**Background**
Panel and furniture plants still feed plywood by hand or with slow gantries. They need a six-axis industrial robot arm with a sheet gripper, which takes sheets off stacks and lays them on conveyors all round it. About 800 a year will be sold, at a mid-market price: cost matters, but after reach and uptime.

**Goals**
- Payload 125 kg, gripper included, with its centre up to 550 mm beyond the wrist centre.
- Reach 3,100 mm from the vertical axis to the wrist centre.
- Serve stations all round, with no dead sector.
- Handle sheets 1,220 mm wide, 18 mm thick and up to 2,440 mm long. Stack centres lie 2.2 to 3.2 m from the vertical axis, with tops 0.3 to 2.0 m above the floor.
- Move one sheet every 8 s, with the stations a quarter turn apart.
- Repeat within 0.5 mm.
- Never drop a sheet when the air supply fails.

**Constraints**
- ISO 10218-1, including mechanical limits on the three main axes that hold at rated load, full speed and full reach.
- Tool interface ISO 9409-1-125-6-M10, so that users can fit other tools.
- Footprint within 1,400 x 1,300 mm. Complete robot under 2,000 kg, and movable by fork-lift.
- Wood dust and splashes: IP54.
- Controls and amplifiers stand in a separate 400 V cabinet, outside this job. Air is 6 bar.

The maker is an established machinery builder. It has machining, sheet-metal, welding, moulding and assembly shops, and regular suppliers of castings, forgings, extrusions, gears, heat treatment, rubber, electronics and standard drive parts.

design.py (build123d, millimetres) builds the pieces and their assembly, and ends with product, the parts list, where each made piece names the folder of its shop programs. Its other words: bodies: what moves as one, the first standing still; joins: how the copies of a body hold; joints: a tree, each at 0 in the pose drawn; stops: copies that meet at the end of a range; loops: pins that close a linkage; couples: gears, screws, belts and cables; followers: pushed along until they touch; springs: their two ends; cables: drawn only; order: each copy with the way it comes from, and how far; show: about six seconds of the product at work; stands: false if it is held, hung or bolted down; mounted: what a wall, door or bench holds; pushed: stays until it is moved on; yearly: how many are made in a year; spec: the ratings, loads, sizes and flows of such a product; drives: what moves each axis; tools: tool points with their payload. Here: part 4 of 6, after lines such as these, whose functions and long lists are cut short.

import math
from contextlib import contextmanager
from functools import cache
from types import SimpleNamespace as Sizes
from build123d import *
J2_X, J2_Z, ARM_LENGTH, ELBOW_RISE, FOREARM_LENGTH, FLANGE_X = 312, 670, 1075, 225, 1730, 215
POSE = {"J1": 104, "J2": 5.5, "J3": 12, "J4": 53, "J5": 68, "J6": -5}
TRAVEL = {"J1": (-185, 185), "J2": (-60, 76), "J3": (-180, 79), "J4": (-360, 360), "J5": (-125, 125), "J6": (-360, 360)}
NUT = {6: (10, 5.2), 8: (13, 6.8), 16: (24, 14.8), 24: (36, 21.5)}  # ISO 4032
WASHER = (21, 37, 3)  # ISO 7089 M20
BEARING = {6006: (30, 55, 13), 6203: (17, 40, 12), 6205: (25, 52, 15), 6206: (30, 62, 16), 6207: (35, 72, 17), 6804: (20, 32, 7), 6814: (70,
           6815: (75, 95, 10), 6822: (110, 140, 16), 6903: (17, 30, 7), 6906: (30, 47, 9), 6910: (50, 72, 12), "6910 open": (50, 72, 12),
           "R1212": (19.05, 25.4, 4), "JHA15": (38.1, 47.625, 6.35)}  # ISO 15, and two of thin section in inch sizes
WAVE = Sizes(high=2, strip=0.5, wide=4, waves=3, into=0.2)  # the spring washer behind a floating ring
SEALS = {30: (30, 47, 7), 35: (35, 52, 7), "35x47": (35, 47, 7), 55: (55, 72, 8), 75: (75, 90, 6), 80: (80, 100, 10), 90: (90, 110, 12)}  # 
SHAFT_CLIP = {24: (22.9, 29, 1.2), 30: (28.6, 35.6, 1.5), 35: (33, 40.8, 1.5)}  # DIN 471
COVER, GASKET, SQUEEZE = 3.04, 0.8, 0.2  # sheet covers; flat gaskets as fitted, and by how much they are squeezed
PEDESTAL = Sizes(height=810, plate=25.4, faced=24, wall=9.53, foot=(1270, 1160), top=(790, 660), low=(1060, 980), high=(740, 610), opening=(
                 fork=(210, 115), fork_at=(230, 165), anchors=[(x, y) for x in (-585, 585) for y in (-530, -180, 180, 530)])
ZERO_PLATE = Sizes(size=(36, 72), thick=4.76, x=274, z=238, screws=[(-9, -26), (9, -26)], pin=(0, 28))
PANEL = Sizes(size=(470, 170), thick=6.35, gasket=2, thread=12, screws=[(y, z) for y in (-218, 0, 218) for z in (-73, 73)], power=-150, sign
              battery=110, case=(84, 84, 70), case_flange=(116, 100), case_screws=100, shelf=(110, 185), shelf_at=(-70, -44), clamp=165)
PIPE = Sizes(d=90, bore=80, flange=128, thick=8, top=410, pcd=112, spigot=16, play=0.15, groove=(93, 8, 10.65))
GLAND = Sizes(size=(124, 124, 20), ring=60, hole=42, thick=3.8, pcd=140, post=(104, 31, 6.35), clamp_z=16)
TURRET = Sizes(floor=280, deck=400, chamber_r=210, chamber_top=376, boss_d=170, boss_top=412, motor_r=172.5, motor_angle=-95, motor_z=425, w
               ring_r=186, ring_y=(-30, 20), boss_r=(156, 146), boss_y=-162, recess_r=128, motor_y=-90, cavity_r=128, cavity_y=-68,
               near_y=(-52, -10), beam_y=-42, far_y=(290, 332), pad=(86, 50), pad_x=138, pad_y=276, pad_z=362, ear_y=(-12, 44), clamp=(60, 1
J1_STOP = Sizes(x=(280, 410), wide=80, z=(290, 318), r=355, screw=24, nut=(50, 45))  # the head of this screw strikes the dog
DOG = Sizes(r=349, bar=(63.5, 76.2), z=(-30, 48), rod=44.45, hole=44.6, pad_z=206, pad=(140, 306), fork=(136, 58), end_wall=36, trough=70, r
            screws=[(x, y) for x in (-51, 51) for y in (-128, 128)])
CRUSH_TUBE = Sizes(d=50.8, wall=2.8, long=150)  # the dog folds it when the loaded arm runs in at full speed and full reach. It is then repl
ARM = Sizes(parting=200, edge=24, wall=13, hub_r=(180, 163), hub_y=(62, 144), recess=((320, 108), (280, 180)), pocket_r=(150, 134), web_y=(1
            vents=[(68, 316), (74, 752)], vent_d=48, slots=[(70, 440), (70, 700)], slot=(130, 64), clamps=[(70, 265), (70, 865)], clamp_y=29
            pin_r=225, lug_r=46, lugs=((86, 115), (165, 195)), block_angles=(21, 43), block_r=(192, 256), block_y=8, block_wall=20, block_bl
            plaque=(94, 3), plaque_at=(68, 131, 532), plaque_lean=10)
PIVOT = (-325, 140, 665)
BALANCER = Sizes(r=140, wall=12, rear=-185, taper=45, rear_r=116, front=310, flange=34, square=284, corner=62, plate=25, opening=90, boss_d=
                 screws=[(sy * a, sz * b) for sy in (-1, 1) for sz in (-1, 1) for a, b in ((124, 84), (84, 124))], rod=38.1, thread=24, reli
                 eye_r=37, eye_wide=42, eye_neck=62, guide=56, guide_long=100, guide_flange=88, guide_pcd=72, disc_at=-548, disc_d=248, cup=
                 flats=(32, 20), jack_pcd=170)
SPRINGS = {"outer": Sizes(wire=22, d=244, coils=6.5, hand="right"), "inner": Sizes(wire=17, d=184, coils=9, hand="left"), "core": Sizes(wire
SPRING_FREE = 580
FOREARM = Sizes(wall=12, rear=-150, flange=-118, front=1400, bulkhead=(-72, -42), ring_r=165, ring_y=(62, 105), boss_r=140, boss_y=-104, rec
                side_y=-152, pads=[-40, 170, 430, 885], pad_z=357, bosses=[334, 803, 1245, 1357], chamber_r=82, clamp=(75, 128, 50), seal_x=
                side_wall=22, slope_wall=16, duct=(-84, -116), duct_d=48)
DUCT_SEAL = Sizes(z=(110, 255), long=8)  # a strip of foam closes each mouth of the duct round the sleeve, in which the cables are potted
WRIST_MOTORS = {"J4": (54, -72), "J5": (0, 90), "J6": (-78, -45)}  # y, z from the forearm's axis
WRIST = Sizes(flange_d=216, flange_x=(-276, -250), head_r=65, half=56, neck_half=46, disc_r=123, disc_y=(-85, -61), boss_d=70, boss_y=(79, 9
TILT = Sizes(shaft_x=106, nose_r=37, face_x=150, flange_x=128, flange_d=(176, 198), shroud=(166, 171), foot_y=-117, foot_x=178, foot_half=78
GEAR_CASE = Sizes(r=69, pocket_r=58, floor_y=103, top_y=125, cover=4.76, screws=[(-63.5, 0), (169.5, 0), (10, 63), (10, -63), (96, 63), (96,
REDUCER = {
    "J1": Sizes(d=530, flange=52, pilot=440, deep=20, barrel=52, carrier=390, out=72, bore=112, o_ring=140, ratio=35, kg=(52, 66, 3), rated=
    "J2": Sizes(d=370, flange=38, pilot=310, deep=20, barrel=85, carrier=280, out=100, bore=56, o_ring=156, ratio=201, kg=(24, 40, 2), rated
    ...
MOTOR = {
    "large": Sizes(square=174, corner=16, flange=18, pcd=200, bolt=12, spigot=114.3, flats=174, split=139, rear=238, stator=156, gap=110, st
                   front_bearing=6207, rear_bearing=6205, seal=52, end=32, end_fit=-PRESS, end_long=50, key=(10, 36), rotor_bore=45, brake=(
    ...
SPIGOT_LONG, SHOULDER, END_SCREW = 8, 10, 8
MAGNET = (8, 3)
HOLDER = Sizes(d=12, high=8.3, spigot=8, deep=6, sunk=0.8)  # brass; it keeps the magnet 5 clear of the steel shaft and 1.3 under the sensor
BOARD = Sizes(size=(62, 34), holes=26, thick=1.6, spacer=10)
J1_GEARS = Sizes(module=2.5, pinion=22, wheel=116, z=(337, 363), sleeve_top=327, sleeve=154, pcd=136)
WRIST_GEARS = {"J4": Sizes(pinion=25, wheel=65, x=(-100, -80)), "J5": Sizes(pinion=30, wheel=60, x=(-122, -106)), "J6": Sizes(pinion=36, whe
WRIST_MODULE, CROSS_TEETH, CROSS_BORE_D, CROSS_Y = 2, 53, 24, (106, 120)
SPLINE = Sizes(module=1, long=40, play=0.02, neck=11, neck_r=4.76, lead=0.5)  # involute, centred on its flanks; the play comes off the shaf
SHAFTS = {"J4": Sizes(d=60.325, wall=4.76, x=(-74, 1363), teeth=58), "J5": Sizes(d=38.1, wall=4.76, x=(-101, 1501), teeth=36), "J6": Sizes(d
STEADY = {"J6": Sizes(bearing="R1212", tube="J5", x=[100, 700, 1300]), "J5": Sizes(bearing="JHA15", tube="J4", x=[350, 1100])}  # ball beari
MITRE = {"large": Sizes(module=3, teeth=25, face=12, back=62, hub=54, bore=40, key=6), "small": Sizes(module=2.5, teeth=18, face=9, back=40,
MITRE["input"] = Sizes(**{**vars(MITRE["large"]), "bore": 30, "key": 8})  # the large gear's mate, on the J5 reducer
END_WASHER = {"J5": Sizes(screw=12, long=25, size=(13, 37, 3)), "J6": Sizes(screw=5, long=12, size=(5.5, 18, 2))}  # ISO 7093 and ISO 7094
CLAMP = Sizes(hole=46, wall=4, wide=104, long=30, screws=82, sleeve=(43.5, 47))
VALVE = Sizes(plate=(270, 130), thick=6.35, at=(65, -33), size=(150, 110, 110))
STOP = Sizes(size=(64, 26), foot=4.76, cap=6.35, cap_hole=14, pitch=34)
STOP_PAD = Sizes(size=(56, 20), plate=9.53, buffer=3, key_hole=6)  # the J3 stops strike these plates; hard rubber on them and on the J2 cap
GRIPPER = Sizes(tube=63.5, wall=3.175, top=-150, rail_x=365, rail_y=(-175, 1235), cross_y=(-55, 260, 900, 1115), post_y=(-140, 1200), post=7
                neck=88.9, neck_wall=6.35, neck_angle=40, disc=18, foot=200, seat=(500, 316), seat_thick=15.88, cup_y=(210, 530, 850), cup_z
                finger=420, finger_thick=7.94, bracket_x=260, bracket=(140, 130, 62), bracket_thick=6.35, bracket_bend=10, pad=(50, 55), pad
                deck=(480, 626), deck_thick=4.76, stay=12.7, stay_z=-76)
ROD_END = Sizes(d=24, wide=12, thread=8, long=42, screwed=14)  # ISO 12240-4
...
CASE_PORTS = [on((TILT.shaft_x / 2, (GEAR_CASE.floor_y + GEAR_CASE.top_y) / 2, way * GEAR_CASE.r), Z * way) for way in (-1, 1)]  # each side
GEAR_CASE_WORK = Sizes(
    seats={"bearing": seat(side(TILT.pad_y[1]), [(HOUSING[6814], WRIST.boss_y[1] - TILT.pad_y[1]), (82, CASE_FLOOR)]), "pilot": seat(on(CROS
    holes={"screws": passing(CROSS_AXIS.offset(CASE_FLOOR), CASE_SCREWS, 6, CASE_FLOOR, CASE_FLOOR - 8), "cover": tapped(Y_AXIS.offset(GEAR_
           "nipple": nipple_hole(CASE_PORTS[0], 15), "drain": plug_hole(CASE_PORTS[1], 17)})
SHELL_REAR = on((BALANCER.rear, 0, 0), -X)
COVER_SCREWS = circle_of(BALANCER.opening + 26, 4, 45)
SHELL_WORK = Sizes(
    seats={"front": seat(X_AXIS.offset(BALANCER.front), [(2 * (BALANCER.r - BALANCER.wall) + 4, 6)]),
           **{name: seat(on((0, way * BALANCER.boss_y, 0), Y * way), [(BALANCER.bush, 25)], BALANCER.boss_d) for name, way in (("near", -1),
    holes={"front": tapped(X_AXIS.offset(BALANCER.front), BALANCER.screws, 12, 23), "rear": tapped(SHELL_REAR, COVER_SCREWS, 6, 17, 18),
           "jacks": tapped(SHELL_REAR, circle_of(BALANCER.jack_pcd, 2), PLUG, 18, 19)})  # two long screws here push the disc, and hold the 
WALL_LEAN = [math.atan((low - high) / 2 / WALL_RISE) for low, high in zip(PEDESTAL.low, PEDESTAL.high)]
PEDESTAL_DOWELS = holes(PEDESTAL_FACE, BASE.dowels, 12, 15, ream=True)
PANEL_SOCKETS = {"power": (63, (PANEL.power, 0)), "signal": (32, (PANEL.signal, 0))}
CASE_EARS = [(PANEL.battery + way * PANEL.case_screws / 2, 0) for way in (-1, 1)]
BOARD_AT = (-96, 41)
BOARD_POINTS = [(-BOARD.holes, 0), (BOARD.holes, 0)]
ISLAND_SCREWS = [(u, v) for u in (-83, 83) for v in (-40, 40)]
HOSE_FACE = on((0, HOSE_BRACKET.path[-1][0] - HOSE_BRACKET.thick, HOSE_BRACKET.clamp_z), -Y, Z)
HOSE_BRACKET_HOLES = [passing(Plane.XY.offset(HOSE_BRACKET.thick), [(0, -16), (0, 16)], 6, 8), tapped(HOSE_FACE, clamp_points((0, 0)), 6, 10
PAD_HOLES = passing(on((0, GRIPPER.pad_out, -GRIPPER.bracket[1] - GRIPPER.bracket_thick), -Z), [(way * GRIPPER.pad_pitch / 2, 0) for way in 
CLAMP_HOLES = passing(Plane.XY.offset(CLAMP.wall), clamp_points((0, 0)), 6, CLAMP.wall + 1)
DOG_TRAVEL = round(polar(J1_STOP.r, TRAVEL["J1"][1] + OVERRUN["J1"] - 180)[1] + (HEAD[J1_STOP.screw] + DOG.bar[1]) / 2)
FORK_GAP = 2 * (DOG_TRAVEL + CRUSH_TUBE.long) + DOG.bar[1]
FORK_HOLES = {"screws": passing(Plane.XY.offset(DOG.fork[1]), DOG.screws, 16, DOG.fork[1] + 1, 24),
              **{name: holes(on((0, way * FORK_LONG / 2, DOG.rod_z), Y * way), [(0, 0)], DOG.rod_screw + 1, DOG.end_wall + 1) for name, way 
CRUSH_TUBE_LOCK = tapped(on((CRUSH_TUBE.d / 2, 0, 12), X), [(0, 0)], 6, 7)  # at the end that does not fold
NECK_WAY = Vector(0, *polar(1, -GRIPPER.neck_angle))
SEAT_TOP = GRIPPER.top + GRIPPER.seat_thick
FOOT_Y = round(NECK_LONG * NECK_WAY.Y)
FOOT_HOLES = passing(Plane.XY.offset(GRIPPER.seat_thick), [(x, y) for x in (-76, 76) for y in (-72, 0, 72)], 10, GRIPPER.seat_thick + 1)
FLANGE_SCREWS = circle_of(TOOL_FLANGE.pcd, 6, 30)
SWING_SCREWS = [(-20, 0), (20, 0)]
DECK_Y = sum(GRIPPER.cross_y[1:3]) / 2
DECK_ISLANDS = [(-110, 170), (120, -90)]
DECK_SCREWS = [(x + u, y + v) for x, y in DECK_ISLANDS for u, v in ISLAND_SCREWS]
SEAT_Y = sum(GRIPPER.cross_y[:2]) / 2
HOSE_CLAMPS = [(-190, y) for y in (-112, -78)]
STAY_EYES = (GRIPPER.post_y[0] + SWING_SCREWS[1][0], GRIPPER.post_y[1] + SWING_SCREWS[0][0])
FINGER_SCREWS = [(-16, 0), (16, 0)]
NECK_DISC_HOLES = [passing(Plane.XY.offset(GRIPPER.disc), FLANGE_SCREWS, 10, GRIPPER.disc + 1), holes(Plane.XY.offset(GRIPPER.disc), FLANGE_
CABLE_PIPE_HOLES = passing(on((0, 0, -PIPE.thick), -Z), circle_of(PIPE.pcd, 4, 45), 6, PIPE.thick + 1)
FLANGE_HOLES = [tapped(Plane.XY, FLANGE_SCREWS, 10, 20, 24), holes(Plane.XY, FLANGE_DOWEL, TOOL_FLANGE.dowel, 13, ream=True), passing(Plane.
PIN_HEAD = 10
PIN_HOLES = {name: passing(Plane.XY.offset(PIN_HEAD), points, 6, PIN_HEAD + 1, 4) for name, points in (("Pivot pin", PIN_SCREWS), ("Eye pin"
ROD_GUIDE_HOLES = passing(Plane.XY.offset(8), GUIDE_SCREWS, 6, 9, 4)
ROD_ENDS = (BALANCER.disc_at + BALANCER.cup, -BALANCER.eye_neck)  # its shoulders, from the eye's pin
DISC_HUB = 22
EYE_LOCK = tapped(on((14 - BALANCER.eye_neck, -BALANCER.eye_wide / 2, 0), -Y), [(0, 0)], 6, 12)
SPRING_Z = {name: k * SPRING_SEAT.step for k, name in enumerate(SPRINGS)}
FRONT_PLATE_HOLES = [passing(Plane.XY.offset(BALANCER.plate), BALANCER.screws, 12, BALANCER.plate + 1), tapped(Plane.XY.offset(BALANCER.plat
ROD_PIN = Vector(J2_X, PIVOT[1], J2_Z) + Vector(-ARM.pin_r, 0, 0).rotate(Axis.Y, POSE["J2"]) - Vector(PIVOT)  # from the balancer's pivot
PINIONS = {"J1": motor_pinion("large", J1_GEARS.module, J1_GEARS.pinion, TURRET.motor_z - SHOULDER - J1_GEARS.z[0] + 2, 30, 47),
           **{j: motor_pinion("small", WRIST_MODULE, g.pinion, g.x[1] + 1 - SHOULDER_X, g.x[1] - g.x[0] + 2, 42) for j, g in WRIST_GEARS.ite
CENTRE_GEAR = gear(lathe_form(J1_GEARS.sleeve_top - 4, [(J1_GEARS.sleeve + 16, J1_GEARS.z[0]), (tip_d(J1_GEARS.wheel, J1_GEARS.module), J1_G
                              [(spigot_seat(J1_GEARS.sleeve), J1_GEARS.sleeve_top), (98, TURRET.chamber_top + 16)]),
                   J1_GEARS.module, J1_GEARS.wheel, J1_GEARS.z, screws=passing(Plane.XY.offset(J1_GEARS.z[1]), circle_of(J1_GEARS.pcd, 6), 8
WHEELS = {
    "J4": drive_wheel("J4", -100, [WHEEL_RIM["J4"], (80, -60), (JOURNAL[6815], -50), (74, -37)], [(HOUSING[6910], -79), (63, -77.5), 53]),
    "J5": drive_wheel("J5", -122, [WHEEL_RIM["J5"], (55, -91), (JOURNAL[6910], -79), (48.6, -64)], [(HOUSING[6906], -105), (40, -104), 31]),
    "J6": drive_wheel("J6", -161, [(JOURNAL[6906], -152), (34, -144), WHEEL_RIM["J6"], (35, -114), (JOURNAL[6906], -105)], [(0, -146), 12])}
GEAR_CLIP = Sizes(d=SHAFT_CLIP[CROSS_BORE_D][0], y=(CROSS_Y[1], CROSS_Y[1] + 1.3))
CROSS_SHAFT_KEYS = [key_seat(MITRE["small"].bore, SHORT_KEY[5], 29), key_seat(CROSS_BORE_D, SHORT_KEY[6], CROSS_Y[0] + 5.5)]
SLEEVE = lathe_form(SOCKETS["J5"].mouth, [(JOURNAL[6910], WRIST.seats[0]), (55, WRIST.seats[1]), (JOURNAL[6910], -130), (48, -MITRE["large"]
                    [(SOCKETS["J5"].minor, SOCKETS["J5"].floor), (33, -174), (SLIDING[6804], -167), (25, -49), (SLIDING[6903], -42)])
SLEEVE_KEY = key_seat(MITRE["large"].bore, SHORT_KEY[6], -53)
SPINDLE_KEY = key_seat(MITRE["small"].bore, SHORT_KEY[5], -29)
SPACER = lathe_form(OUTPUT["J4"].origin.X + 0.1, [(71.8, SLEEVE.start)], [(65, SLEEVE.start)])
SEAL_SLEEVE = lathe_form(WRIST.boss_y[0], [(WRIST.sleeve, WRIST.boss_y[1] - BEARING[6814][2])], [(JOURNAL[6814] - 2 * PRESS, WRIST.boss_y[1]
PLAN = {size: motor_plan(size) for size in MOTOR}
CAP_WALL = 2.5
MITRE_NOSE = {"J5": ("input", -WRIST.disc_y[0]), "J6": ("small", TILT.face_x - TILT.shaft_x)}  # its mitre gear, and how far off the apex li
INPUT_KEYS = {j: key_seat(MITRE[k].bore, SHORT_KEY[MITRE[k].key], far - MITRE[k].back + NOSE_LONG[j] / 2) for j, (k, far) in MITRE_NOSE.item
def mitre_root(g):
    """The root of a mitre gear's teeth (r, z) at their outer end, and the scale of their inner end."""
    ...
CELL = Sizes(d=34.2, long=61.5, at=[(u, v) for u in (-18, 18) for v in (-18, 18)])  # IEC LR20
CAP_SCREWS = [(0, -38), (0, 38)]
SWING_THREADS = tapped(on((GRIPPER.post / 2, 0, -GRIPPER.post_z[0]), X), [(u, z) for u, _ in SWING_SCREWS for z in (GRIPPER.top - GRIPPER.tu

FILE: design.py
SWING_OUTPUT_THREADS = tapped(on((0, 0, -20), -Z), FINGER_SCREWS, 6, 12)


def swing_shaft(gap):
    return [(12 + gap, 0), (12 + gap, 10 - gap), (20 + gap, 10 - gap), (20 + gap, 60 + gap), (0, 60 + gap)]


def make_swing_body():
    g = GRIPPER
    high = g.post_z[1] - g.post_z[0]
    with BuildPart() as body:
        extrude(oblong(g.post, g.post, 8), high)
        barrel(g.post - 4, high, high + 12, edge=3)
        barrel(44, high, high + 24, edge=3)
        turned([(0, 0), *swing_shaft(0.05)], mode=CUT)
        drilled(SWING_THREADS)
    return body.part


def make_swing_output():
    with BuildPart() as output:
        turned([(0, -20), (28, -20), (28, -1), (12, -1), *swing_shaft(0)[1:]])
        drilled(SWING_OUTPUT_THREADS)
    return output.part


# ================================================================ Where each copy goes, in the order of assembly
AT, BODIES, JOINS, ORDER, JOINTS, COUPLES, KEYED = {}, {"base": []}, [], [], [], [], []
STEPS = [ORDER]

FLOOR = Rot(0, 0, -POSE["J1"])
FRAME = {"base": FLOOR * Pos(0, 0, PEDESTAL.height), "turret": Pos(0, 0, PEDESTAL.height)}
FRAME["lower arm"] = FRAME["turret"] * Pos(J2_X, 0, J2_Z) * Rot(0, POSE["J2"], 0)
FRAME["forearm"] = FRAME["lower arm"] * Pos(0, 0, ARM_LENGTH) * Rot(0, POSE["J3"], 0)
FRAME["wrist"] = FRAME["forearm"] * Pos(FOREARM_LENGTH, 0, ELBOW_RISE) * Rot(POSE["J4"], 0, 0)
FRAME["tilt"] = FRAME["wrist"] * Rot(0, POSE["J5"], 0)
FRAME["flange"] = FRAME["tilt"] * Rot(POSE["J6"], 0, 0)
LINKS = {"J1": ("base", "turret"), "J2": ("turret", "lower arm"), "J3": ("lower arm", "forearm"), "J4": ("forearm", "wrist"), "J5": ("wrist", "tilt"), "J6": ("tilt", "flange")}


def place(link, plane):
    return FRAME[link] * plane.location


def point(frame, p=(0, 0, 0)):
    return (frame * Pos(p)).position


def heading(frame, way=Z):
    return point(frame, way) - frame.position


def listed(v):
    return [round(c, 6) for c in v]


def enter(piece, frame, body):
    AT.setdefault(piece, []).append(frame)
    BODIES.setdefault(body, []).append(name := f"{piece}-{len(AT[piece])}")
    return name


def step(names, frame, way, travel):
    STEPS[-1].append({"put": names, **({"from": listed(heading(frame, way)), "travel": travel} if STEPS[-1] else {})})


def put(piece, frame, body, way=Z, travel=60, **joins):
    """One copy, which comes in from that way of its own frame; joins: kind = the copies it is joined to."""
    step([name := enter(piece, frame, body)], frame, way, travel)
    JOINS.extend([name, other, kind] for kind, others in joins.items() for other in ([others] if isinstance(others, str) else others))
    return name


@contextmanager
def bench(group, frame, way, travel):
    """What is built aside and then put in as one."""
    STEPS.append([])
    yield
    steps = STEPS.pop()
    STEPS[-1].append({"group": group, "steps": steps})
    step([f"@{group}"], frame, way, travel)


def screws(size, long, frame, points, body, sunk=2, kind="Screw"):
    step([enter(f"{kind} M{size}x{long}", frame * Pos(*p), body) for p in points], frame, Z, long + sunk)


def under_heads(h):
    return h.plane.offset(-h.counterbore[1] if h.counterbore else 0).location


def screws_in(size, long, frame, h, body, kind="Screw"):
    screws(size, long, frame * under_heads(h), h.points, body, kind=kind)


def by_path(frame, *moves):
    """The last step's way out is several straight moves."""
    STEPS[-1][-1] = {"put": STEPS[-1][-1]["put"], "path": [listed(heading(frame, move)) for move in moves]}


def screws_from_aside(size, long, frame, h, body, spread, sunk=4, kind="Screw"):
    """Screws under an overhang are brought in from the side, one by one."""
    heads = frame * under_heads(h)
    for p in h.points:
        screws(size, long, heads, [p], body, kind=kind)
        by_path(heads, Z * (long + sunk), (p[0] * spread[0], p[1] * spread[1], 0))


def screw_plugs(link, h):
    step([enter("Screw plug", place(link, h.plane) * Pos(*p), link) for p in h.points], place(link, h.plane), Z, 100)


def nuts(size, frame, points, body):
    step([enter(f"Nut M{size}", frame * Pos(*p), body) for p in points], frame, Z, 40)


def dowels(frame, h, body, holder):
    for p in h.points:
        put(f"Dowel {h.d}", frame * h.plane.location * Pos(*p, -h.d), body, Z, 2 * h.d, press=holder)


def bearing(number, frame, inner_body, outer_body, way, travel=60):
    rings = [enter(f"Bearing {number} {ring}", frame, body) for ring, body in (("inner", inner_body), ("outer", outer_body))]
    step(rings, frame, way, travel)
    return rings


def pressed(rings, shaft, housing=None):
    JOINS.extend([ring, holder, "press"] for ring, holder in zip(rings, (shaft, housing)) if holder)


def board_on_spacers(piece, frame, body, face_down=False):
    for p in BOARD_POINTS:
        put("Board spacer", frame * Pos(*p), body, Z, 10)
    top = frame * Pos(0, 0, BOARD.spacer + BOARD.thick)
    put(piece, top * Rot(0, 180, 0) if face_down else frame * Pos(0, 0, BOARD.spacer), body, -Z if face_down else Z)
    screws(3, 8, top, BOARD_POINTS, body)


def key(k, frame, body, shaft):
    return put(f"Key {k.wide}x{k.long}", frame * Pos(k.floor, 0, k.z), body, X, 10, press=shaft)


def hinge(name, parent, body, frame, **more):
    JOINTS.append({"name": name, "type": "hinge", "on": parent, "moves": body, "at": listed(frame.position), "axis": listed(heading(frame)), **more})


def meshed(frame, teeth, mate, mate_teeth, contact):
    """Turns a gear's frame until a gap faces its mate's tooth at the contact; also gives its turns for one of the mate's."""
    angles = [math.degrees(math.atan2(p.Y, p.X)) for p in (point(f.inverse(), contact) for f in (frame, mate))]
    mine, its = (heading(f).cross(contact - f.position) for f in (frame, mate))
    sense = math.copysign(1, mine.dot(its))
    return frame * Rot(0, 0, angles[0] - sense * (angles[1] * mate_teeth + 180) / teeth), sense * mate_teeth / teeth


def couple(follows, drive, ratio, follower, driver, **more):
    COUPLES.append({"follows": follows, "drive": drive, "ratio": ratio, "between": [follower, driver], **more})


def keyed(hub, shaft, frame, d, z):
    KEYED.append({"between": [hub, shaft], "at": listed(point(frame, (d / 2, 0, z))), "axis": listed(heading(frame))})


def reducer_links(j):
    return LINKS[j][::-1] if j in ("J1", "J3") else LINKS[j]


@contextmanager
def reducer(j, input_body, input_frame=None):
    """The reducer is dressed on the bench, then screwed to the link that holds its case."""
    case_link, carrier_link = reducer_links(j)
    r, frame = REDUCER[j], place(case_link, MOUNT[j])
    with bench(f"{j} reducer", frame, -Z, 160):
        output = place(carrier_link, OUTPUT[j])
        parts = [enter(f"{j} reducer case", frame, case_link), enter(f"{j} reducer carrier", output * Pos(0, 0, r.out), carrier_link), enter(f"{j} reducer input", input_frame or frame, input_body)]
        step(parts, frame, Z, 0)
        put(f"O ring {r.pilot - 3:.0f}", frame * Pos(0, 0, 4.35), case_link)
        put(f"O ring {r.o_ring}", output * Pos(0, 0, 0.75), carrier_link, -Z)
        put(f"Dowel {DOWEL[j][0]}", output * Pos(*dowel_point(j), -DOWEL[j][0]), carrier_link, -Z, 30, press=parts[1])
        yield parts[2]
    screws_in(*r.screw[:2], FRAME[case_link], passing(*from_behind(MOUNT[j], case_points(j), r.flange), r.screw[0], r.flange, r.screw[4]), case_link)
    couple(input_body, j, r.ratio, parts[2], parts[1], unit=True)


PLUGS, LEADS = {}, []


def motor(j, link, wheel=None):
    """One servo motor, built on the bench and screwed to its link. wheel: (copy, frame, teeth, joint) of the gear that its pinion drives."""
    size = "small" if j in WRIST_MOTORS else "large"
    m, p, kind, body = MOTOR[size], PLAN[size], size.capitalize(), f"{j} motor"
    spun = frame = place(link, MOTOR_FACE[j])
    if wheel:
        shoulder = frame * Pos(0, 0, -SHOULDER) * Rot(180, 0, 0)
        toward = point(shoulder.inverse(), wheel[1].position)
        shoulder, ratio = meshed(shoulder, PINIONS[j].teeth, wheel[1], wheel[2], point(shoulder, Vector(toward.X, toward.Y) * 0.2))
        spun = shoulder * Rot(180, 0, 0) * Pos(0, 0, SHOULDER)
    with bench(body, frame, Z, 260):
        front = put(f"{kind} stator housing", frame, link)
        stator = put(f"{kind} stator", frame, link, Z, 160, press=front)
        put("Set screw M6x10", frame * p.stator_lock.plane.offset((m.stator - m.flats) / 2 + 6.5).location, link, Z, 20)  # keys the stator when the housing is hot
        bore, od, _ = BEARING[m.front_bearing]
        rings = bearing(m.front_bearing, spun * Pos(0, 0, p.front_z), body, link, Z, 160)
        put(f"Circlip {od}", frame * Pos(0, 0, p.bore_clip.ends[0]), link, Z, 160, snap=front)
        with bench(f"{j} rotor", frame, Z, 320):  # a tube through the seal's bore backs the inner ring as the shaft is pressed in
            shaft = put(f"{kind} motor shaft", spun, body)
            rotor = put(f"{kind} rotor", spun, body, Z, 220, press=shaft)
            key(p.keys[1], spun, body, shaft)
        pressed(rings, shaft, front)
        put(f"Shaft circlip {bore}", spun * Pos(0, 0, p.front_z - SHAFT_CLIP[bore][2]), body, -Z, 80, snap=shaft)
        put(f"Lip seal {bore}", frame * Pos(0, 0, -0.7) * Rot(180, 0, 0), link, Z, 80, press=front)
        key(p.keys[0], spun, body, shaft)
        if wheel:  # the shaft's bare tail stands on the press table, so no force goes through a bearing
            pinion, long = put(f"{j} pinion", shoulder, body, press=[shaft] * (m.end_fit > 0)), PINIONS[j].form.end
            screws(END_SCREW, 5 * round((long - m.end_long + 14) / 5), shoulder * Pos(0, 0, long), [(0, 0)], body)
            couple(body, wheel[3], -ratio, pinion, wheel[0])
        holder = put("Magnet holder", spun * Pos(0, 0, p.shaft.end), body, Z, 10, press=shaft)
        put("Encoder magnet", spun * Pos(0, 0, p.shaft.end + HOLDER.high - MAGNET[1]), body, Z, 10, glue=holder)
        with bench(f"{j} brake", frame, Z, 140):  # a tube through the rear opening presses the bearing on by its inner ring, and the housing follows
            put(f"{kind} brake housing", frame, link)
            _, od, wide = BEARING[m.rear_bearing]
            put(f"Wave washer {od}", frame * Pos(0, 0, p.rear_z + wide), link, -Z, 110)
            pressed(bearing(m.rear_bearing, spun * Pos(0, 0, p.rear_z), body, link, -Z, 110), shaft)
            step([enter(f"{kind} brake", frame, link), enter(f"{kind} brake disc", spun, body)], frame, -Z, 100)
            screws(5, 30, frame * p.brake_threads.plane.offset(19).location, p.brake_threads.points, link)
        screws_in(*m.tie[:2], frame, p.tie_holes, link)
        board_on_spacers("Encoder board", frame * Pos(0, 0, m.rear) * Rot(0, 0, 90), link, face_down=True)
        sockets = [(put(f"Socket M{h.tap}", at := frame * h.plane.location, link, Z, 20), h.tap, at) for h in (p.power, p.signal)]
        put(f"{kind} cap gasket", frame * Pos(0, 0, m.rear), link)
        put(f"{kind} encoder cap", cap := frame * Pos(0, 0, m.rear + GASKET), link)
        screws(4, 10, cap * Pos(0, 0, CAP_WALL), p.cap_threads.points, link)
        put(f"O ring {p.groove[0]:.0f}", frame * Pos(0, 0, sum(p.groove[1:]) / 2), link, -Z, 80)
    screws_in(m.bolt, 35 if size == "large" else 30, frame, p.mounting, link)
    for socket, d, at in sockets:
        put(f"Plug M{d}", at, link, Z, 14)
    hinge(body, link, body, frame * Pos(0, 0, m.floor))
    PLUGS[j] = Sizes(link=link, drive=[stator, rotor], power=sockets[0][2] * Pos(0, 0, 42), signal=sockets[1][2] * Pos(0, 0, 42))
    inner, turns = m.flats / 2 - 7, (m.gap + m.stator) / 4 - 2
    for d, way in ((4 if size == "large" else 2.5, [((inner, -3, m.socket_z - 2), -X), ((turns, -3, m.stack[1] + m.winding), (-1, 0, -0.6))]),  # winding
                   (1.5, [((inner, 2, m.socket_z - 3), -X), ((turns, 2, m.stack[1] + m.winding), (-1, 0, -0.6))]),  # its thermistor
                   (1.5, [((inner, 2, m.socket_z), -X), ((inner - 20, 2, m.brake[1]), (-1, 0, 0.6))]),  # brake
                   (2.5, [((inner, 0, m.rear - 12), -X), ((m.wire_r + 10, 0, m.rear - 12), -X), ((m.wire_r, 0, m.rear - 3), Z), ((m.wire_r - 9, 0, m.rear + 6), -X), ((14, 0, m.rear + BOARD.spacer), (-1, 0, 0.4))])):  # encoder
        LEADS.append({"d": d, "finish": "red plastic", "through": [[link, listed(point(frame, at)), listed(heading(frame, to))] for at, to in way]})


def build_pedestal():
    p = PEDESTAL
    foot, walls = put("Pedestal foot", FLOOR, "base"), []
    for k, piece in ((1, "Pedestal side wall"), (0, "Pedestal end wall")):
        for turn_by in (0, 180):
            lean = WALL_LEAN[k]
            frame = FLOOR * Rot(0, 0, turn_by + 90 * (1 - k)) * Pos(0, -p.low[k] / 2, p.plate) * Rot(90 - math.degrees(lean), 0, 0)
            walls.append(put(piece, frame, "base", Z, 300, weld=[foot, *walls[:2 * (1 - k)]]))
    top = put("Pedestal top", frame := FLOOR * Pos(0, 0, p.height - p.faced), "base", Z, 100, weld=walls)
    dowels(frame, PEDESTAL_DOWELS, "base", top)
    put("Base seal", FRAME["base"], "base", glue=top)


PANEL_AT = place("base", PANEL_FACE) * Pos(0, 0, PANEL.gasket)
BATTERY_BOARD = PANEL_AT * Pos(*BOARD_AT, -BOARD.spacer) * Rot(180, 0, 0)
SHELF = PANEL_AT * Pos(*PANEL.shelf_at) * Rot(-90, 0, 0)
SHELF_CLAMP = SHELF * Pos(0, PANEL.clamp, PANEL.thick)
POST = place("turret", GLAND_FACE) * on((0, -CLAMP.hole / 2 - GLAND.post[2], GLAND.thick + COVER), Y, -X).location
POST_CLAMP = POST * Pos(0, GLAND.clamp_z, GLAND.post[2])


def clamp(frame, body, long=14):
    foam = put("Foam sleeve", frame * on((0, -CLAMP.long / 2, CLAMP.hole / 2), Y).location, body, -Y)
    put("Clamp", frame, body, glue=foam)
    screws_in(6, long, frame, CLAMP_HOLES, body)


def hose_clamp(frame, body, long):
    put("Hose clamp", frame, body)
    screws_in(6, long, frame, CLAMP_HOLES, body)


def build_panel():
    outside = PANEL_AT * Pos(0, 0, PANEL.thick)
    put("Panel gasket", place("base", PANEL_FACE), "base")
    with bench("panel", outside, Z, 220):
        put("Cable shelf", SHELF, "base", Y, weld=put("Connector panel", PANEL_AT, "base"))
        for d, at in (*PANEL_SOCKETS.values(), (16, PANEL.air)):
            put("Air inlet" if d == 16 else f"Socket M{d}", outside * Pos(*at), "base", Z, 20)
            put(f"Lock nut M{d}", PANEL_AT * Pos(*at, -5), "base", -Z, 20)
        screws(6, 12, outside, [PANEL.earth], "base")
        nuts(6, PANEL_AT * Pos(*PANEL.earth) * Rot(180, 0, 0), [(0, 0)], "base")
        clamp(SHELF_CLAMP, "base", 10)
        board_on_spacers("Battery board", BATTERY_BOARD * Pos(0, 0, -BOARD.spacer), "base")
        put("Battery gasket", outside * Pos(PANEL.battery, 0), "base")
        put("Battery case", case := outside * Pos(PANEL.battery, 0, GASKET), "base", Z, 90)
        screws(5, 16, outside * Pos(0, 0, GASKET + 6), CASE_EARS, "base")
    screws(6, 16, outside, PANEL.screws, "base")
    step([enter("Cell", case * Pos(*at, 6 - CELL.long), "base") for at in CELL.at], case, Z, 80)
    put("Battery cap", case * Pos(0, 0, 6), "base")
    screws(4, 12, case * Pos(0, 0, 10), CAP_SCREWS, "base")
    screws_in(6, 10, FRAME["base"], BASE_WORK.holes["earth"], "base")


def stop_pad(link, plane):
    pad = put("Stop pad", place(link, plane), link, Z, 20)
    screws(6, 20, face := place(link, plane.offset(STOP_PAD.plate)), STOP_SCREWS, link, kind="Countersunk screw")
    put("Stop buffer", face, link, Z, 20, glue=pad)


def folding_stop(j, end, link, plane):
    """The tubes are stitched to foot and cap by TIG in a jig, and the stop is blackened as one."""
    frame, high = place(link, plane), STOP_HIGH[j]
    with bench(f"{j} {end} stop", frame, Z, high):
        foot = put("Stop foot", frame, link)
        tubes = [put(f"{j} stop tube", frame * Pos(*at, STOP.foot), link, Z, 20, weld=foot) for at in STOP_SCREWS]
        cap = put("Stop cap", frame * Pos(0, 0, high - STOP.cap), link, Z, 20, weld=tubes)
    by_path(FRAME[link], Y * 50)
    screws(6, 16, frame * Pos(0, 0, STOP.foot), STOP_SCREWS, link, high, "Countersunk screw")
    if j == "J2":
        put("Stop buffer", frame * Pos(0, 0, high), link, Z, 20, glue=cap)


def build_j1_stop():
    fork, striker = place("base", FORK_FACE), TURRET_WORK.holes["J1 stop"]
    rod = fork * Pos(0, 0, DOG.rod_z)
    with bench("J1 stop", fork, -X, 200):
        put("Stop fork", fork, "base")
        with bench("stop rod", rod, Z, 80):
            put("Stop rod", rod * Y_AXIS.location, "base")
            put("Stop dog", rod, "stop dog", Y, FORK_GAP)
            for way in (-1, 1):
                put("Crush tube", rod * on((0, way * FORK_GAP / 2, 0), Y * -way, Z).location, "base", -Z, CRUSH_TUBE.long + 10)
            step([enter("Set screw M6x8", tube * CRUSH_TUBE_LOCK.plane.offset((DOG.rod - CRUSH_TUBE.d) / 2 + 8).location, "base") for tube in AT["Crush tube"]], rod, Z, 20)
        for name in ("near", "far"):
            screws_in(DOG.rod_screw, 65, fork, FORK_HOLES[name], "base")
    by_path(fork, Z * 10, X * -300)
    screws_from_aside(16, 55, fork, FORK_HOLES["screws"], "base", (0, 4), 42)
    screws_in(J1_STOP.screw, 60, FRAME["turret"], striker, "turret")
    put("Stop nut", FRAME["turret"] * Pos(J1_STOP.r, 0, J1_STOP.z[1]), "turret")
    by_path(FRAME["turret"], Z * 42, X * 300)
    JOINTS.append({"name": "stop dog", "type": "slide", "on": "base", "moves": "stop dog", "at": listed(rod.position), "axis": listed(heading(rod, Y)), "range": [-DOG_TRAVEL, DOG_TRAVEL]})

def build_j1():
    frame = FRAME["turret"]
    hinge("J1 centre gear", "turret", "J1 centre gear", frame * Pos(0, 0, TURRET.chamber_top))
    with bench("base and turret", frame, Z, 200):
        turret = put("Turret", frame, "turret")
        for name in ("drains", "pinion port", "outlet"):
            screw_plugs("turret", TURRET_WORK.holes[name])
        bore = TURRET_WORK.seats["centre bearing"]
        put(f"Lip seal {PIPE.d}", frame * bore.plane.offset(-bore.steps[2][1]).location, "turret", Z, 140, press=turret)
        with reducer("J1", "J1 centre gear"):
            wheel = put("Centre gear", frame, "J1 centre gear")
            screws_in(8, 40, frame, CENTRE_GEAR.holes, "J1 centre gear")
            pressed(bearing(6822, frame * Pos(0, 0, TURRET.chamber_top), "J1 centre gear", "turret", Z), wheel, turret)
        with bench("base casting", FRAME["base"], -Z, 200):
            put("Base", FRAME["base"], "base")
            put("O ring 16", place("base", OUTPUT["J1"]) * Pos(*grease_points("J1")[0], -0.75), "base")
            screw_plugs("base", BASE_WORK.holes["outlet"])
        screws_in(*REDUCER["J1"].out_screw[:2], FRAME["base"], BASE_WORK.holes["carrier"], "base")
        with bench("cable pipe", pipe := FRAME["base"] * Pos(PIPE_FACE.origin), -Z, 450):
            put("Cable pipe", pipe, "base")
            put(f"O ring {PIPE.groove[0]}", pipe * Pos(0, 0, sum(PIPE.groove[1:]) / 2), "base", Z, 260)
        screws_in(6, 20, pipe, CABLE_PIPE_HOLES, "base")
    for p in (feet := BASE_WORK.holes["feet"]).points:
        put("Washer M20", FRAME["base"] * under_heads(feet) * Pos(*p), "base")
        by_path(FRAME["base"], Z * 20, Y * 2 * p[1])
    screws_from_aside(20, 65, FRAME["base"] * Pos(0, 0, WASHER[2]), feet, "base", (0, 2))
    build_panel()
    motor("J1", "turret", (wheel, frame, J1_GEARS.wheel, "J1 centre gear"))
    build_j1_stop()
    put("Grease nipple", place("turret", NIPPLES["turret"]), "turret", Z, 10)
    put("Zero plate", plate := place("base", ZERO_FACE), "base")
    screws(6, 16, plate * Pos(0, 0, ZERO_PLATE.thick), ZERO_PLATE.screws, "base")
    gland = place("turret", GLAND_FACE)
    put("Pipe grommet", gland, "turret")
    by_path(gland, Z * 160, Y * 500)
    with bench("gland", gland, Z, 160):
        put("Gland post", POST, "turret", Y, weld=put("Gland ring", gland * Pos(0, 0, GLAND.thick), "turret"))
    by_path(gland, Z * 160, Y * 500)
    clamp(POST_CLAMP, "turret", 10)
    by_path(gland, Y * 20, Z * 160, Y * 500)
    screws(5, 16, gland * Pos(0, 0, GLAND.thick + COVER), GLAND_SCREWS, "turret")
    for end, floor in zip(("rear", "front"), EAR_FLOORS):
        folding_stop("J2", end, "turret", floor)


def build_j2():
    frame = FRAME["lower arm"]
    with reducer("J2", "J2 motor", place("turret", MOUNT["J2"]) * Rot(0, 0, 180)):
        pass
    put("Lower arm", frame, "lower arm", Y, 140)
    screws_in(*REDUCER["J2"].out_screw[:2], frame, ARM_WORK.holes["J2"], "lower arm")
    motor("J2", "turret")
    clamp(FRAME["turret"] * Pos(*TURRET.clamp, TURRET.deck), "turret")
    for x, z in ARM.clamps:
        clamp(place("lower arm", on((x, ARM.clamp_y, z), Y)), "lower arm")
    for j, plane in zip(("J2", "J3"), HUB_NIPPLES):
        screw_plugs("lower arm", ARM_WORK.holes[f"{j} drains"])
        put("Grease nipple", place("lower arm", plane), "lower arm", Z, 10)
    for plane in ELBOW_STOPS:
        stop_pad("lower arm", plane)


SHELL = FRAME["balancer"] = FRAME["turret"] * Plane(PIVOT, x_dir=ROD_PIN, z_dir=ROD_PIN.cross(Y)).location
ROD_EYE = SHELL * Pos(ROD_PIN.length, 0, 0)


def build_balancer():
    b = BALANCER
    along, rod_axis = SHELL * X_AXIS.location, ROD_EYE * X_AXIS.location
    with bench("balancer", SHELL, (-0.2, 0, 1), 420):
        shell = put("Balancer shell", SHELL, "balancer")
        for name in ("near", "far"):
            put("Bush", SHELL * SHELL_WORK.seats[name].plane.location, "balancer", Z, 30, press=shell)
        with bench("balancer rod", along, Z, 520):
            put("Balancer rod", rod_axis, "balancer rod")
            put("Spring disc", rod_axis * Pos(0, 0, b.disc_at), "balancer rod", -Z, 70)
            put("Nut M24", rod_axis * Pos(0, 0, ROD_ENDS[0] - DISC_HUB - NUT[24][1]), "balancer rod", -Z, 90)
        for name in reversed(SPRINGS):  # they go in at free length, and a press closes the plate on them
            put(f"{name.capitalize()} spring", rod_axis * Pos(0, 0, b.disc_at + SPRING_Z[name]), "balancer", Z, SPRING_FREE)
        put("Balancer plate", plate := along * Pos(0, 0, b.front), "balancer", Z, 100)
        screws_in(12, 45, plate, FRONT_PLATE_HOLES[0], "balancer")
        put("Rod guide", guide := plate * Pos(0, 0, b.plate), "balancer", Z, 160)
        screws_in(6, 16, guide, ROD_GUIDE_HOLES, "balancer")
        eye = put("Rod eye", ROD_EYE, "balancer rod", X, 40)
        put("Set screw M6x8", ROD_EYE * EYE_LOCK.plane.offset(8 - (b.eye_wide - b.thread) / 2).location, "balancer rod", Z, 20)
        for way in (-1, 1):
            put("Bush", ROD_EYE * on((0, way * b.eye_wide / 2, 0), Y * way).location, "balancer rod", Z, 30, press=eye)
        put("Balancer cover", cover := SHELL * SHELL_REAR.location, "balancer")
        screws(6, 16, cover * Pos(0, 0, COVER), COVER_SCREWS, "balancer")
    for piece, link, plane in (("Pivot pin", "turret", PIN_FACES[0]), ("Pivot pin", "turret", PIN_FACES[1]), ("Eye pin", "lower arm", EYE_FACE)):
        put(piece, place(link, plane), link, Z, 115)
        screws_in(6, 20, place(link, plane), PIN_HOLES[piece], link)
        put("Grease nipple", place(link, plane.offset(PIN_HEAD)), link, Z, 10)
    screw_plugs("balancer", SHELL_WORK.holes["jacks"])


def build_j3():
    frame = FRAME["forearm"]
    with bench("forearm", frame, -Y, 200):
        put("Forearm", frame, "forearm")
        for name in ("tooling", "front tooling", "J3 drain"):
            screw_plugs("forearm", FOREARM_WORK.holes[name])
        for end, face in zip(("rear", "front"), LUG_FACES):
            folding_stop("J3", end, "forearm", face)
        with reducer("J3", "J3 motor", place("forearm", MOUNT["J3"]) * Rot(0, 0, 180)):
            pass
    screws_in(*REDUCER["J3"].out_screw[:2], FRAME["lower arm"], ARM_WORK.holes["J3"], "lower arm")
    motor("J3", "forearm")
    for room in ("J4", "wheel"):
        put("Grease nipple", place("forearm", FOREARM_WORK.holes[f"{room} nipple"].plane), "forearm", Z, 10)
        screw_plugs("forearm", FOREARM_WORK.holes[f"{room} drain"])


LINE = {"J4": place("forearm", on((FOREARM_LENGTH, 0, ELBOW_RISE), X)), "J5": place("wrist", on((0, 0, 0), X, -Y)), "J6": place("wrist", X_AXIS)}  # each drive line at the wrist's centre
WHEEL_BODY = {"J4": "J4 shaft", "J5": "J5 wheel", "J6": "J6 wheel"}


def nested_shafts(line, j="J4"):
    """A drive shaft with those that run inside it, each on its steady bearings."""
    shaft = put(f"{j} drive shaft", line[j], f"{j} shaft")
    for inner, s in STEADY.items():
        if s.tube == j:
            with bench(f"{inner} drive shaft", line[inner], Z, 1800):
                nested_shafts(line, inner)
        if inner == j:
            for x in s.x:
                with bench(f"{j} steady {x}", line[j], Z, SHAFTS[j].x[1] - x + 10):
                    rings = bearing(s.bearing, line[j] * Pos(0, 0, x), f"{j} shaft", f"{s.tube} shaft", Z)
                    put(f"{j} steady bush", line[j] * Pos(0, 0, x + BEARING[s.bearing][2] / 2), f"{s.tube} shaft", Z, 20, press=rings[1])
                JOINS.append([rings[0], shaft, "glue"])  # with retaining compound


def build_drive_lines():
    """The wheels are left open behind until the wrist is on: each is rocked by hand while its spline finds the flared socket in the wrist."""
    line = {j: f * Pos(0, 0, -FOREARM_LENGTH) for j, f in LINE.items()}
    holder, holder_body = "Forearm-1", "forearm"
    for j, number, x, seal, mouth in (("J4", 6815, -60, FOREARM.seal, FOREARM.bulkhead[0]), ("J5", 6910, -91, 55, WHEELS["J4"].form.start), ("J6", 6906, -114, "35x47", WHEELS["J5"].form.start)):
        rings = bearing(number, line[j] * Pos(0, 0, x), WHEEL_BODY[j], holder_body, -Z, 110)
        put(f"Lip seal {seal}", line[j] * Pos(0, 0, mouth + SEALS[seal][2]) * Rot(180, 0, 0), holder_body, Z, 110, press=holder)
        pressed(rings, wheel := put(f"{j} wheel", line[j], WHEEL_BODY[j], -Z, 120), holder)
        hinge(WHEEL_BODY[j], "forearm", WHEEL_BODY[j], line[j] * Pos(0, 0, x + 5))
        holder, holder_body = wheel, WHEEL_BODY[j]
    for j, x in (("J5", -120), ("J6", -80)):
        hinge(f"{j} shaft", "wrist", f"{j} shaft", LINE[j] * Pos(0, 0, x))
        keyed(WHEEL_BODY[j], f"{j} shaft", line[j], SHAFTS[j].d, SHAFTS[j].x[0] + SPLINE.long / 2)
    with bench("drive shafts", line["J4"], Z, 1800):
        nested_shafts(line)
    put(f"Lip seal {FOREARM.seal}", place("forearm", FOREARM_WORK.seats["seal"].plane.offset(-SEALS[FOREARM.seal][2])), "forearm", Z, 260, press="Forearm-1")
    with reducer("J4", "J4 shaft"):
        pass


def build_wrist_motors():
    frame, start = FRAME["forearm"], WHEELS["J6"].form.start
    pressed(bearing(6906, AT["J6 wheel"][0] * Pos(0, 0, start), WHEEL_BODY["J6"], "forearm", -Z), "J6 wheel-1")
    dowels(frame, FOREARM_WORK.holes["dowels"], "forearm", "Forearm-1")
    with bench("motor plate", frame, -X, 60):
        put("Motor plate", frame, "forearm")
        put(f"Wave washer {BEARING[6906][1]}", place("forearm", on((start - WAVE.high, 0, ELBOW_RISE), X)), "forearm", Z, 30)
    screws_in(8, 40, frame, PLATE_WORK.holes["screws"], "forearm")
    for j in ("J6", "J5", "J4"):
        motor(j, "forearm", (f"{j} wheel-1", AT[f"{j} wheel"][0], WRIST_GEARS[j].wheel, WHEEL_BODY[j]))


def cross_shaft(frame, body, link, housing):
    """A cross shaft with its mitre gear and bearings goes into its boss, under a circlip."""
    with bench(body, frame, Z, 110):
        shaft = put("Cross shaft", frame, body)
        pressed(bearing(6006, frame * Pos(0, 0, 44), body, link, -Z), shaft, housing)
        pressed(bearing(6006, frame * Pos(0, 0, 72), body, link, Z), shaft, housing)
        for k in CROSS_SHAFT_KEYS:
            key(k, frame, body, shaft)
        mitre = put("Small mitre gear", frame, body, -Z, press=shaft)
    put("Circlip", frame * Pos(0, 0, CLIP_GROOVE.y[0]), link, Z, 40, snap=housing)
    hinge(body, link, body, frame * Pos(0, 0, 64))
    return shaft, mitre


def input_mitre(j, frame, shaft):
    size, w, body = MITRE_NOSE[j][0], END_WASHER[j], f"{j} input"
    root, inner = mitre_root(MITRE[size])
    mitre = put(f"{size.capitalize()} mitre gear", frame, body, -Z, press=shaft)
    put(f"{j} end washer", face := frame * Pos(0, 0, root[1] * inner) * Rot(180, 0, 0), body, Z, 20)
    screws(w.screw, w.long, face * Pos(0, 0, w.size[2]), [(0, 0)], body)
    return mitre

def build_wrist():
    wrist, tilt, back = FRAME["wrist"], FRAME["tilt"], Rot(180, 0, 0)
    large, small = MITRE["large"].teeth, MITRE["small"].teeth
    side_input, side_ratio = meshed(place("wrist", on((0, 0, 0), -Y)), large, LINE["J5"] * back, large, point(wrist, (-1, -1, 0)))
    first, first_ratio = meshed(place("wrist", Y_AXIS), small, LINE["J6"] * back, small, point(wrist, (-1, 1, 0)))
    second, second_ratio = meshed(place("tilt", on((TILT.shaft_x, 0, 0), Y)), CROSS_TEETH, first, CROSS_TEETH, point(tilt, (TILT.shaft_x / 2, 0, 0)))
    end_input, end_ratio = meshed(place("tilt", X_AXIS.offset(TILT.shaft_x)), small, second, small, point(tilt, (TILT.shaft_x + 1, 1, 0)))
    with bench("wrist", wrist, X, 300):
        body = put("Wrist body", wrist, "wrist")
        put("Seal sleeve", place("wrist", Y_AXIS), "wrist", press=body)
        with bench("mitre sleeve", wrist, -X, 300):
            sleeve = put("Mitre sleeve", LINE["J5"], "J5 shaft")
            with bench("mitre spindle", LINE["J6"], -Z, 260):
                spindle = put("Mitre spindle", LINE["J6"], "J6 shaft")
                pressed(bearing(6804, LINE["J6"] * Pos(0, 0, -174), "J6 shaft", "J5 shaft", Z, 170), spindle)
            pressed(bearing(6903, LINE["J6"] * Pos(0, 0, -49), "J6 shaft", "J5 shaft", Z), spindle)
            put("Spindle spacer", LINE["J6"] * Pos(0, 0, SLEEVE.end), "J6 shaft")
            # The front bearing is open: grease goes through it between the lid's filler and the mitre gears
            pressed(bearing("6910 open", LINE["J5"] * Pos(0, 0, WRIST.seats[1]), "J5 shaft", "wrist", Z, 140), sleeve)
            pressed(bearing(6910, LINE["J5"] * Pos(0, 0, SPACER.end), "J5 shaft", "wrist", -Z, 80), sleeve)
            key(SLEEVE_KEY, LINE["J5"], "J5 shaft", sleeve)
            key(SPINDLE_KEY, LINE["J6"], "J6 shaft", spindle)
        put("Bearing spacer", LINE["J6"], "wrist", -Z, 130)
        pinions = {}
        for j, size, owner, shaft, forward in (("J5", "Large", "J5 shaft", sleeve, 46), ("J6", "Small", "J6 shaft", spindle, 26)):
            pinions[j] = put(f"{size} mitre gear", LINE[j] * back, owner, press=shaft)
            by_path(wrist, X * forward, Y * -150)  # in by the J5 reducer's opening
        first_shaft, first_mitre = cross_shaft(first, "J6 first cross shaft", "wrist", body)
        with reducer("J5", "J5 input", frame := side_input * Pos(0, 0, MITRE_NOSE["J5"][1]) * back) as shaft:
            key(INPUT_KEYS["J5"], frame, "J5 input", shaft)
            side_mitre = input_mitre("J5", side_input, shaft)
        screw_plugs("wrist", WRIST_WORK.holes["drain"])
        with bench("tilting housing", tilt, X, 120):
            housing = put("Tilting housing", tilt, "tilt")
            for name in ("filler", "drain"):
                screw_plugs("tilt", TILT_WORK.holes[name])
            second_shaft, second_mitre = cross_shaft(second, "J6 second cross shaft", "tilt", housing)
            with reducer("J6", "J6 input", frame := end_input * Pos(0, 0, MITRE_NOSE["J6"][1]) * back) as shaft:
                key(INPUT_KEYS["J6"], frame, "J6 input", shaft)
                by_path(frame, X * 4, Z * 40)
                end_mitre = input_mitre("J6", end_input, shaft)
            dowels(tilt, TILT_WORK.holes["dowels"], "tilt", housing)
        put("Side plate", tilt, "tilt", -Y)
        screws_in(*REDUCER["J5"].out_screw[:2], tilt, SIDE_PLATE_WORK.holes["carrier"], "tilt", "Washer screw")
        screws_in(10, 40, tilt, SIDE_PLATE_WORK.holes["foot"], "tilt", "Washer screw")
        with bench("gear case", tilt, Y, 60):
            case = put("Gear case", tilt, "tilt")
            pressed(bearing(6814, place("wrist", Y_AXIS.offset(SEAL_SLEEVE.end)), "wrist", "tilt", -Z), body, case)
            put(f"Lip seal {WRIST.sleeve}", place("tilt", Y_AXIS.offset(TILT.pad_y[1])), "tilt", -Z, press=case)
        screws_in(6, 20, tilt, GEAR_CASE_WORK.holes["screws"], "tilt")
        spurs = [put("Cross gear", first, "J6 cross gear"), put("Cross gear", second, "J6 second cross shaft")]
        for frame, name in ((first, "first"), (second, "second")):
            put("Gear circlip", frame * Pos(0, 0, GEAR_CLIP.y[0] + 0.1), f"J6 {name} cross shaft", Z, 20, snap=first_shaft if frame is first else second_shaft)
        put("Case gasket", place("tilt", Y_AXIS.offset(GEAR_CASE.top_y)), "tilt")
        put("Gear case cover", cover := place("tilt", Y_AXIS.offset(GEAR_CASE.top_y + GASKET)), "tilt")
        screws(5, 16, cover * Pos(0, 0, GEAR_CASE.cover), GEAR_CASE.screws, "tilt")
        put("Lid gasket", place("wrist", LID_FACE), "wrist")
        put("Wrist lid", lid := place("wrist", LID_FACE.offset(GASKET)), "wrist")
        screws(5, 12, lid * Pos(0, 0, COVER), LID_SCREWS, "wrist")
        for plane in (NIPPLES["tilt"], CASE_PORTS[0]):
            put("Grease nipple", place("tilt", plane), "tilt", Z, 10)
        screw_plugs("tilt", GEAR_CASE_WORK.holes["drain"])
    screws_from_aside(*REDUCER["J4"].out_screw[:2], wrist, WRIST_WORK.holes["J4"], "wrist", (3.5, 3.5), kind="Washer screw")
    put("Tool flange", TOOL, "flange")
    screws_in(*REDUCER["J6"].out_screw[:2], TOOL, FLANGE_HOLES[2], "flange")
    hinge("J6 cross gear", "tilt", "J6 cross gear", first * Pos(0, 0, sum(CROSS_Y) / 2))
    hinge("J5 input", "wrist", "J5 input", side_input * Pos(0, 0, 90))
    hinge("J6 input", "tilt", "J6 input", end_input * Pos(0, 0, 50))
    couple("J5 shaft", "J5 input", -side_ratio, pinions["J5"], side_mitre)
    couple("J6 second cross shaft", "J6 input", end_ratio, second_mitre, end_mitre)
    couple("J6 cross gear", "J6 second cross shaft", second_ratio, *spurs)
    keyed("J6 cross gear", "J6 first cross shaft", first, CROSS_BORE_D, CROSS_SHAFT_KEYS[1].z)
    couple("J6 shaft", "J6 first cross shaft", -first_ratio, pinions["J6"], first_mitre)


TOOL = place("flange", X_AXIS.offset(FLANGE_X))
HAND = TOOL * Rot(0, 0, 90) * on((0, 0, 0), NECK_WAY).location.inverse()
FINGERS = []


def valve_island(frame, body):
    put("Valve island", frame, body)
    screws(6, 20 if body == "flange" else 14, frame * Pos(0, 0, 8), ISLAND_SCREWS, body)


def build_gripper():
    g = GRIPPER
    middle = g.top - g.tube / 2
    dowels(TOOL, FLANGE_HOLES[1], "flange", "Tool flange-1")
    with bench("gripper", TOOL, Z, 60):
        rails = [put("Gripper rail", HAND * Pos(-g.rail_x, 0, middle), "flange")]
        tubes = [put("Gripper cross tube", HAND * Pos(0, y, middle), "flange", X, weld=rails) for y in g.cross_y]
        rails.append(put("Gripper rail", HAND * Pos(g.rail_x, 0, middle) * Rot(0, 180, 0), "flange", -X, weld=tubes))
        for tube, y, way in ((tubes[0], g.cross_y[0], -1), (tubes[-1], g.cross_y[-1], 1)):
            for x in (-g.bracket_x, g.bracket_x):
                put("Pad bracket", HAND * Pos(x, y - way * g.tube / 2, g.top - 12) * Rot(0, 0, 90 - 90 * way), "flange", -Y, 80, weld=tube)
        plate = put("Gripper seat", HAND * Pos(0, SEAT_Y, g.top), "flange", weld=tubes[:2])
        put("Gripper deck", deck := HAND * Pos(0, DECK_Y, g.top), "flange", weld=tubes[1:3])
        with bench("gripper neck", HAND, Z, 60):
            foot = put("Gripper foot", sole := HAND * Pos(0, FOOT_Y, SEAT_TOP), "flange")
            neck = put("Gripper neck", HAND * on((0, 0, 0), NECK_WAY).location, "flange", -Z, weld=foot)
            put("Gripper disc", TOOL, "flange", -Z, weld=neck)
        screws_in(10, 35, sole, FOOT_HOLES, "flange")
        for bracket in AT["Pad bracket"]:
            for p in PAD_HOLES.points:
                put("Sheet pad", bracket * PAD_HOLES.plane.location * Pos(*p), "flange", Z, 25)
            back, points = from_behind(PAD_HOLES.plane, PAD_HOLES.points, g.bracket_thick)
            nuts(8, bracket * back.location, points, "flange")
        for at in DECK_ISLANDS:
            valve_island(deck * Pos(*at, g.deck_thick), "flange")
        back, points = from_behind(Plane.XY, DECK_SCREWS, 0)
        nuts(6, deck * back.location, points, "flange")
        for way in (-1, 1):
            for y, out in zip(g.rail_y, (-Y, Y)):
                put("Tube cap", HAND * on((way * g.rail_x, y, middle), out).location, "flange", Z, 30, press=rails[way > 0])
            for y in g.cup_y:
                put("Suction cup", HAND * Pos(way * g.rail_x, y, g.top - g.tube), "flange", -Z, 100)
                put("Nut M16", HAND * Pos(way * g.rail_x, y, g.top), "flange", Z, 40)
            for y, inward in zip(g.post_y, (1, -1)):
                name = f"finger {len(FINGERS) + 1}"
                post = HAND * Pos(way * (g.rail_x + (g.tube + g.post) / 2), y, g.post_z[0]) * Rot(0, 0, 90 + 90 * way)
                step(unit := [enter("Swing actuator", post, "flange"), enter("Swing actuator output", post, name)], post, -X, 60)
                screws(8, 20, HAND * on((way * (g.rail_x + g.tube / 2 - g.wall), y, middle), X * -way).location, SWING_SCREWS, "flange", g.tube)
                put("Finger", blade := post * Pos(0, 0, -20) * Rot(180, 0, 0), name)
                screws(6, 16, blade * Pos(0, 0, g.finger_thick), FINGER_SCREWS, name)
                hinge(name, "flange", name, post * Rot(0 if way * inward < 0 else 180, 0, 0), range=[0, 90])
                FINGERS.append((name, unit))
            stay = HAND * Pos(way * (g.rail_x + (g.tube - ROD_END.wide) / 2), 0, g.stay_z)  # it ties the heads of two posts
            with bench(f"stay {len(FINGERS) // 2}", stay, Z, 60):
                put("Stay rod", stay, "flange")
                for y, inward in zip(STAY_EYES, (Y, -Y)):
                    put("Rod end", stay * on((0, y, 0), inward).location, "flange", -Z, 20)
            screws(8, 30, stay * on((-way * ROD_END.wide / 2, 0, 0), X * -way).location, [(y, 0) for y in STAY_EYES], "flange")
    for p in FLANGE_SCREWS:
        screws(10, 35, TOOL * under_heads(NECK_DISC_HOLES[0]), [p], "flange")
        across = heading(HAND.inverse() * TOOL, Vector(*p))
        by_path(HAND, NECK_WAY * 38, X * math.copysign(140, across.X), Y * -400)
    for x, y in HOSE_CLAMPS:
        hose_clamp(HAND * Pos(x, SEAT_Y + y, SEAT_TOP), "flange", 14)


ISLAND = place("forearm", FOREARM_TOP) * Pos(*VALVE.at, VALVE.thick)
SWITCH = place("forearm", side(FOREARM.side_y)) * Pos(*SWITCH_AT)


def build_dress_pack():
    put("Valve plate", top := place("forearm", FOREARM_TOP), "forearm")
    screws(6, 16, top * Pos(0, 0, VALVE.thick), VALVE_SCREWS, "forearm")
    valve_island(ISLAND, "forearm")
    put("Pressure switch", SWITCH, "forearm")
    screws(6, 16, SWITCH * Pos(0, 0, 4), [(-26, 0), (26, 0)], "forearm")
    for x in FOREARM.pads[2:]:
        put("Hose bracket", bracket := top * Pos(x, 0), "forearm")
        screws_in(6, 16, bracket, HOSE_BRACKET_HOLES[0], "forearm")
        hose_clamp(bracket * HOSE_FACE.location, "forearm", 10)
    for z, way in zip(DUCT_SEAL.z, (-Z, Z)):
        put("Duct seal", FRAME["forearm"] * Pos(*FOREARM.duct, z), "forearm", way, 20, glue="Forearm-1")
    clamp(place("forearm", ELBOW_CLAMP), "forearm")
    for piece in ("Socket", "Plug"):
        put(f"{piece} M{SIDE_SOCKET.tap}", place("forearm", SIDE_SOCKET.plane), "forearm", Z, 20)


# The ranges are the bare arm's; with this gripper and its hose the cell's program keeps J3 to J6 well inside them
for axis, plane in (("J1", Plane.XY.offset(TURRET.floor)), ("J2", Y_AXIS.offset(60)), ("J3", Y_AXIS.offset(130)), ("J4", X_AXIS.offset(-310)), ("J5", Y_AXIS.offset(-100)), ("J6", X_AXIS.offset(170))):
    hinge(axis, *LINKS[axis], place(LINKS[axis][1], plane), range=[end - POSE[axis] for end in TRAVEL[axis]])
    if axis in WRIST_MOTORS:  # the controller holds the other axes still
        JOINTS[-1]["after"] = {other: 0 for other in POSE if other != axis}
hinge("balancer swing", "turret", "balancer", SHELL * Y_AXIS.location)
JOINTS.append({"name": "balancer stroke", "type": "slide", "on": "balancer", "moves": "balancer rod", "at": listed(point(SHELL, (BALANCER.front, 0, 0))), "axis": listed(heading(SHELL, X)), "range": [-3, 212]})
for build in (build_pedestal, build_j1, build_j2, build_balancer, build_j3, build_drive_lines, build_wrist, build_wrist_motors, build_gripper, build_dress_pack):
    build()


# ================================================================ Cables and hoses
def via(link, at, way, frame=None):
    frame = frame or FRAME[link]
    return [link, listed(point(frame, at)), listed(heading(frame, Vector(way).normalized()))]


def cable(d, finish, *through):
    return {"d": d, "finish": finish, "through": list(through)}


def strand(route, slot):
    """The way of one cable that keeps its place (u, v) in a harness."""
    last, way = Vector(route[0][2]), []
    across = (Z - last * last.Z).normalized()
    for link, at, toward in route:
        along = Vector(toward)
        across, last = across - (last + along) * (across.dot(along) / (1 + last.dot(along))), along
        way.append([link, listed(Vector(at) + across * slot[0] + along.cross(across) * slot[1]), toward])
    return way


# The harness runs from the panel up the pipe in J1, loops past J2, climbs inside the lower arm and loops over J3
PANEL_BACK, ARM_RUN = PANEL.thick - PANEL.thread, ARM.clamp_y + CLAMP.hole / 2
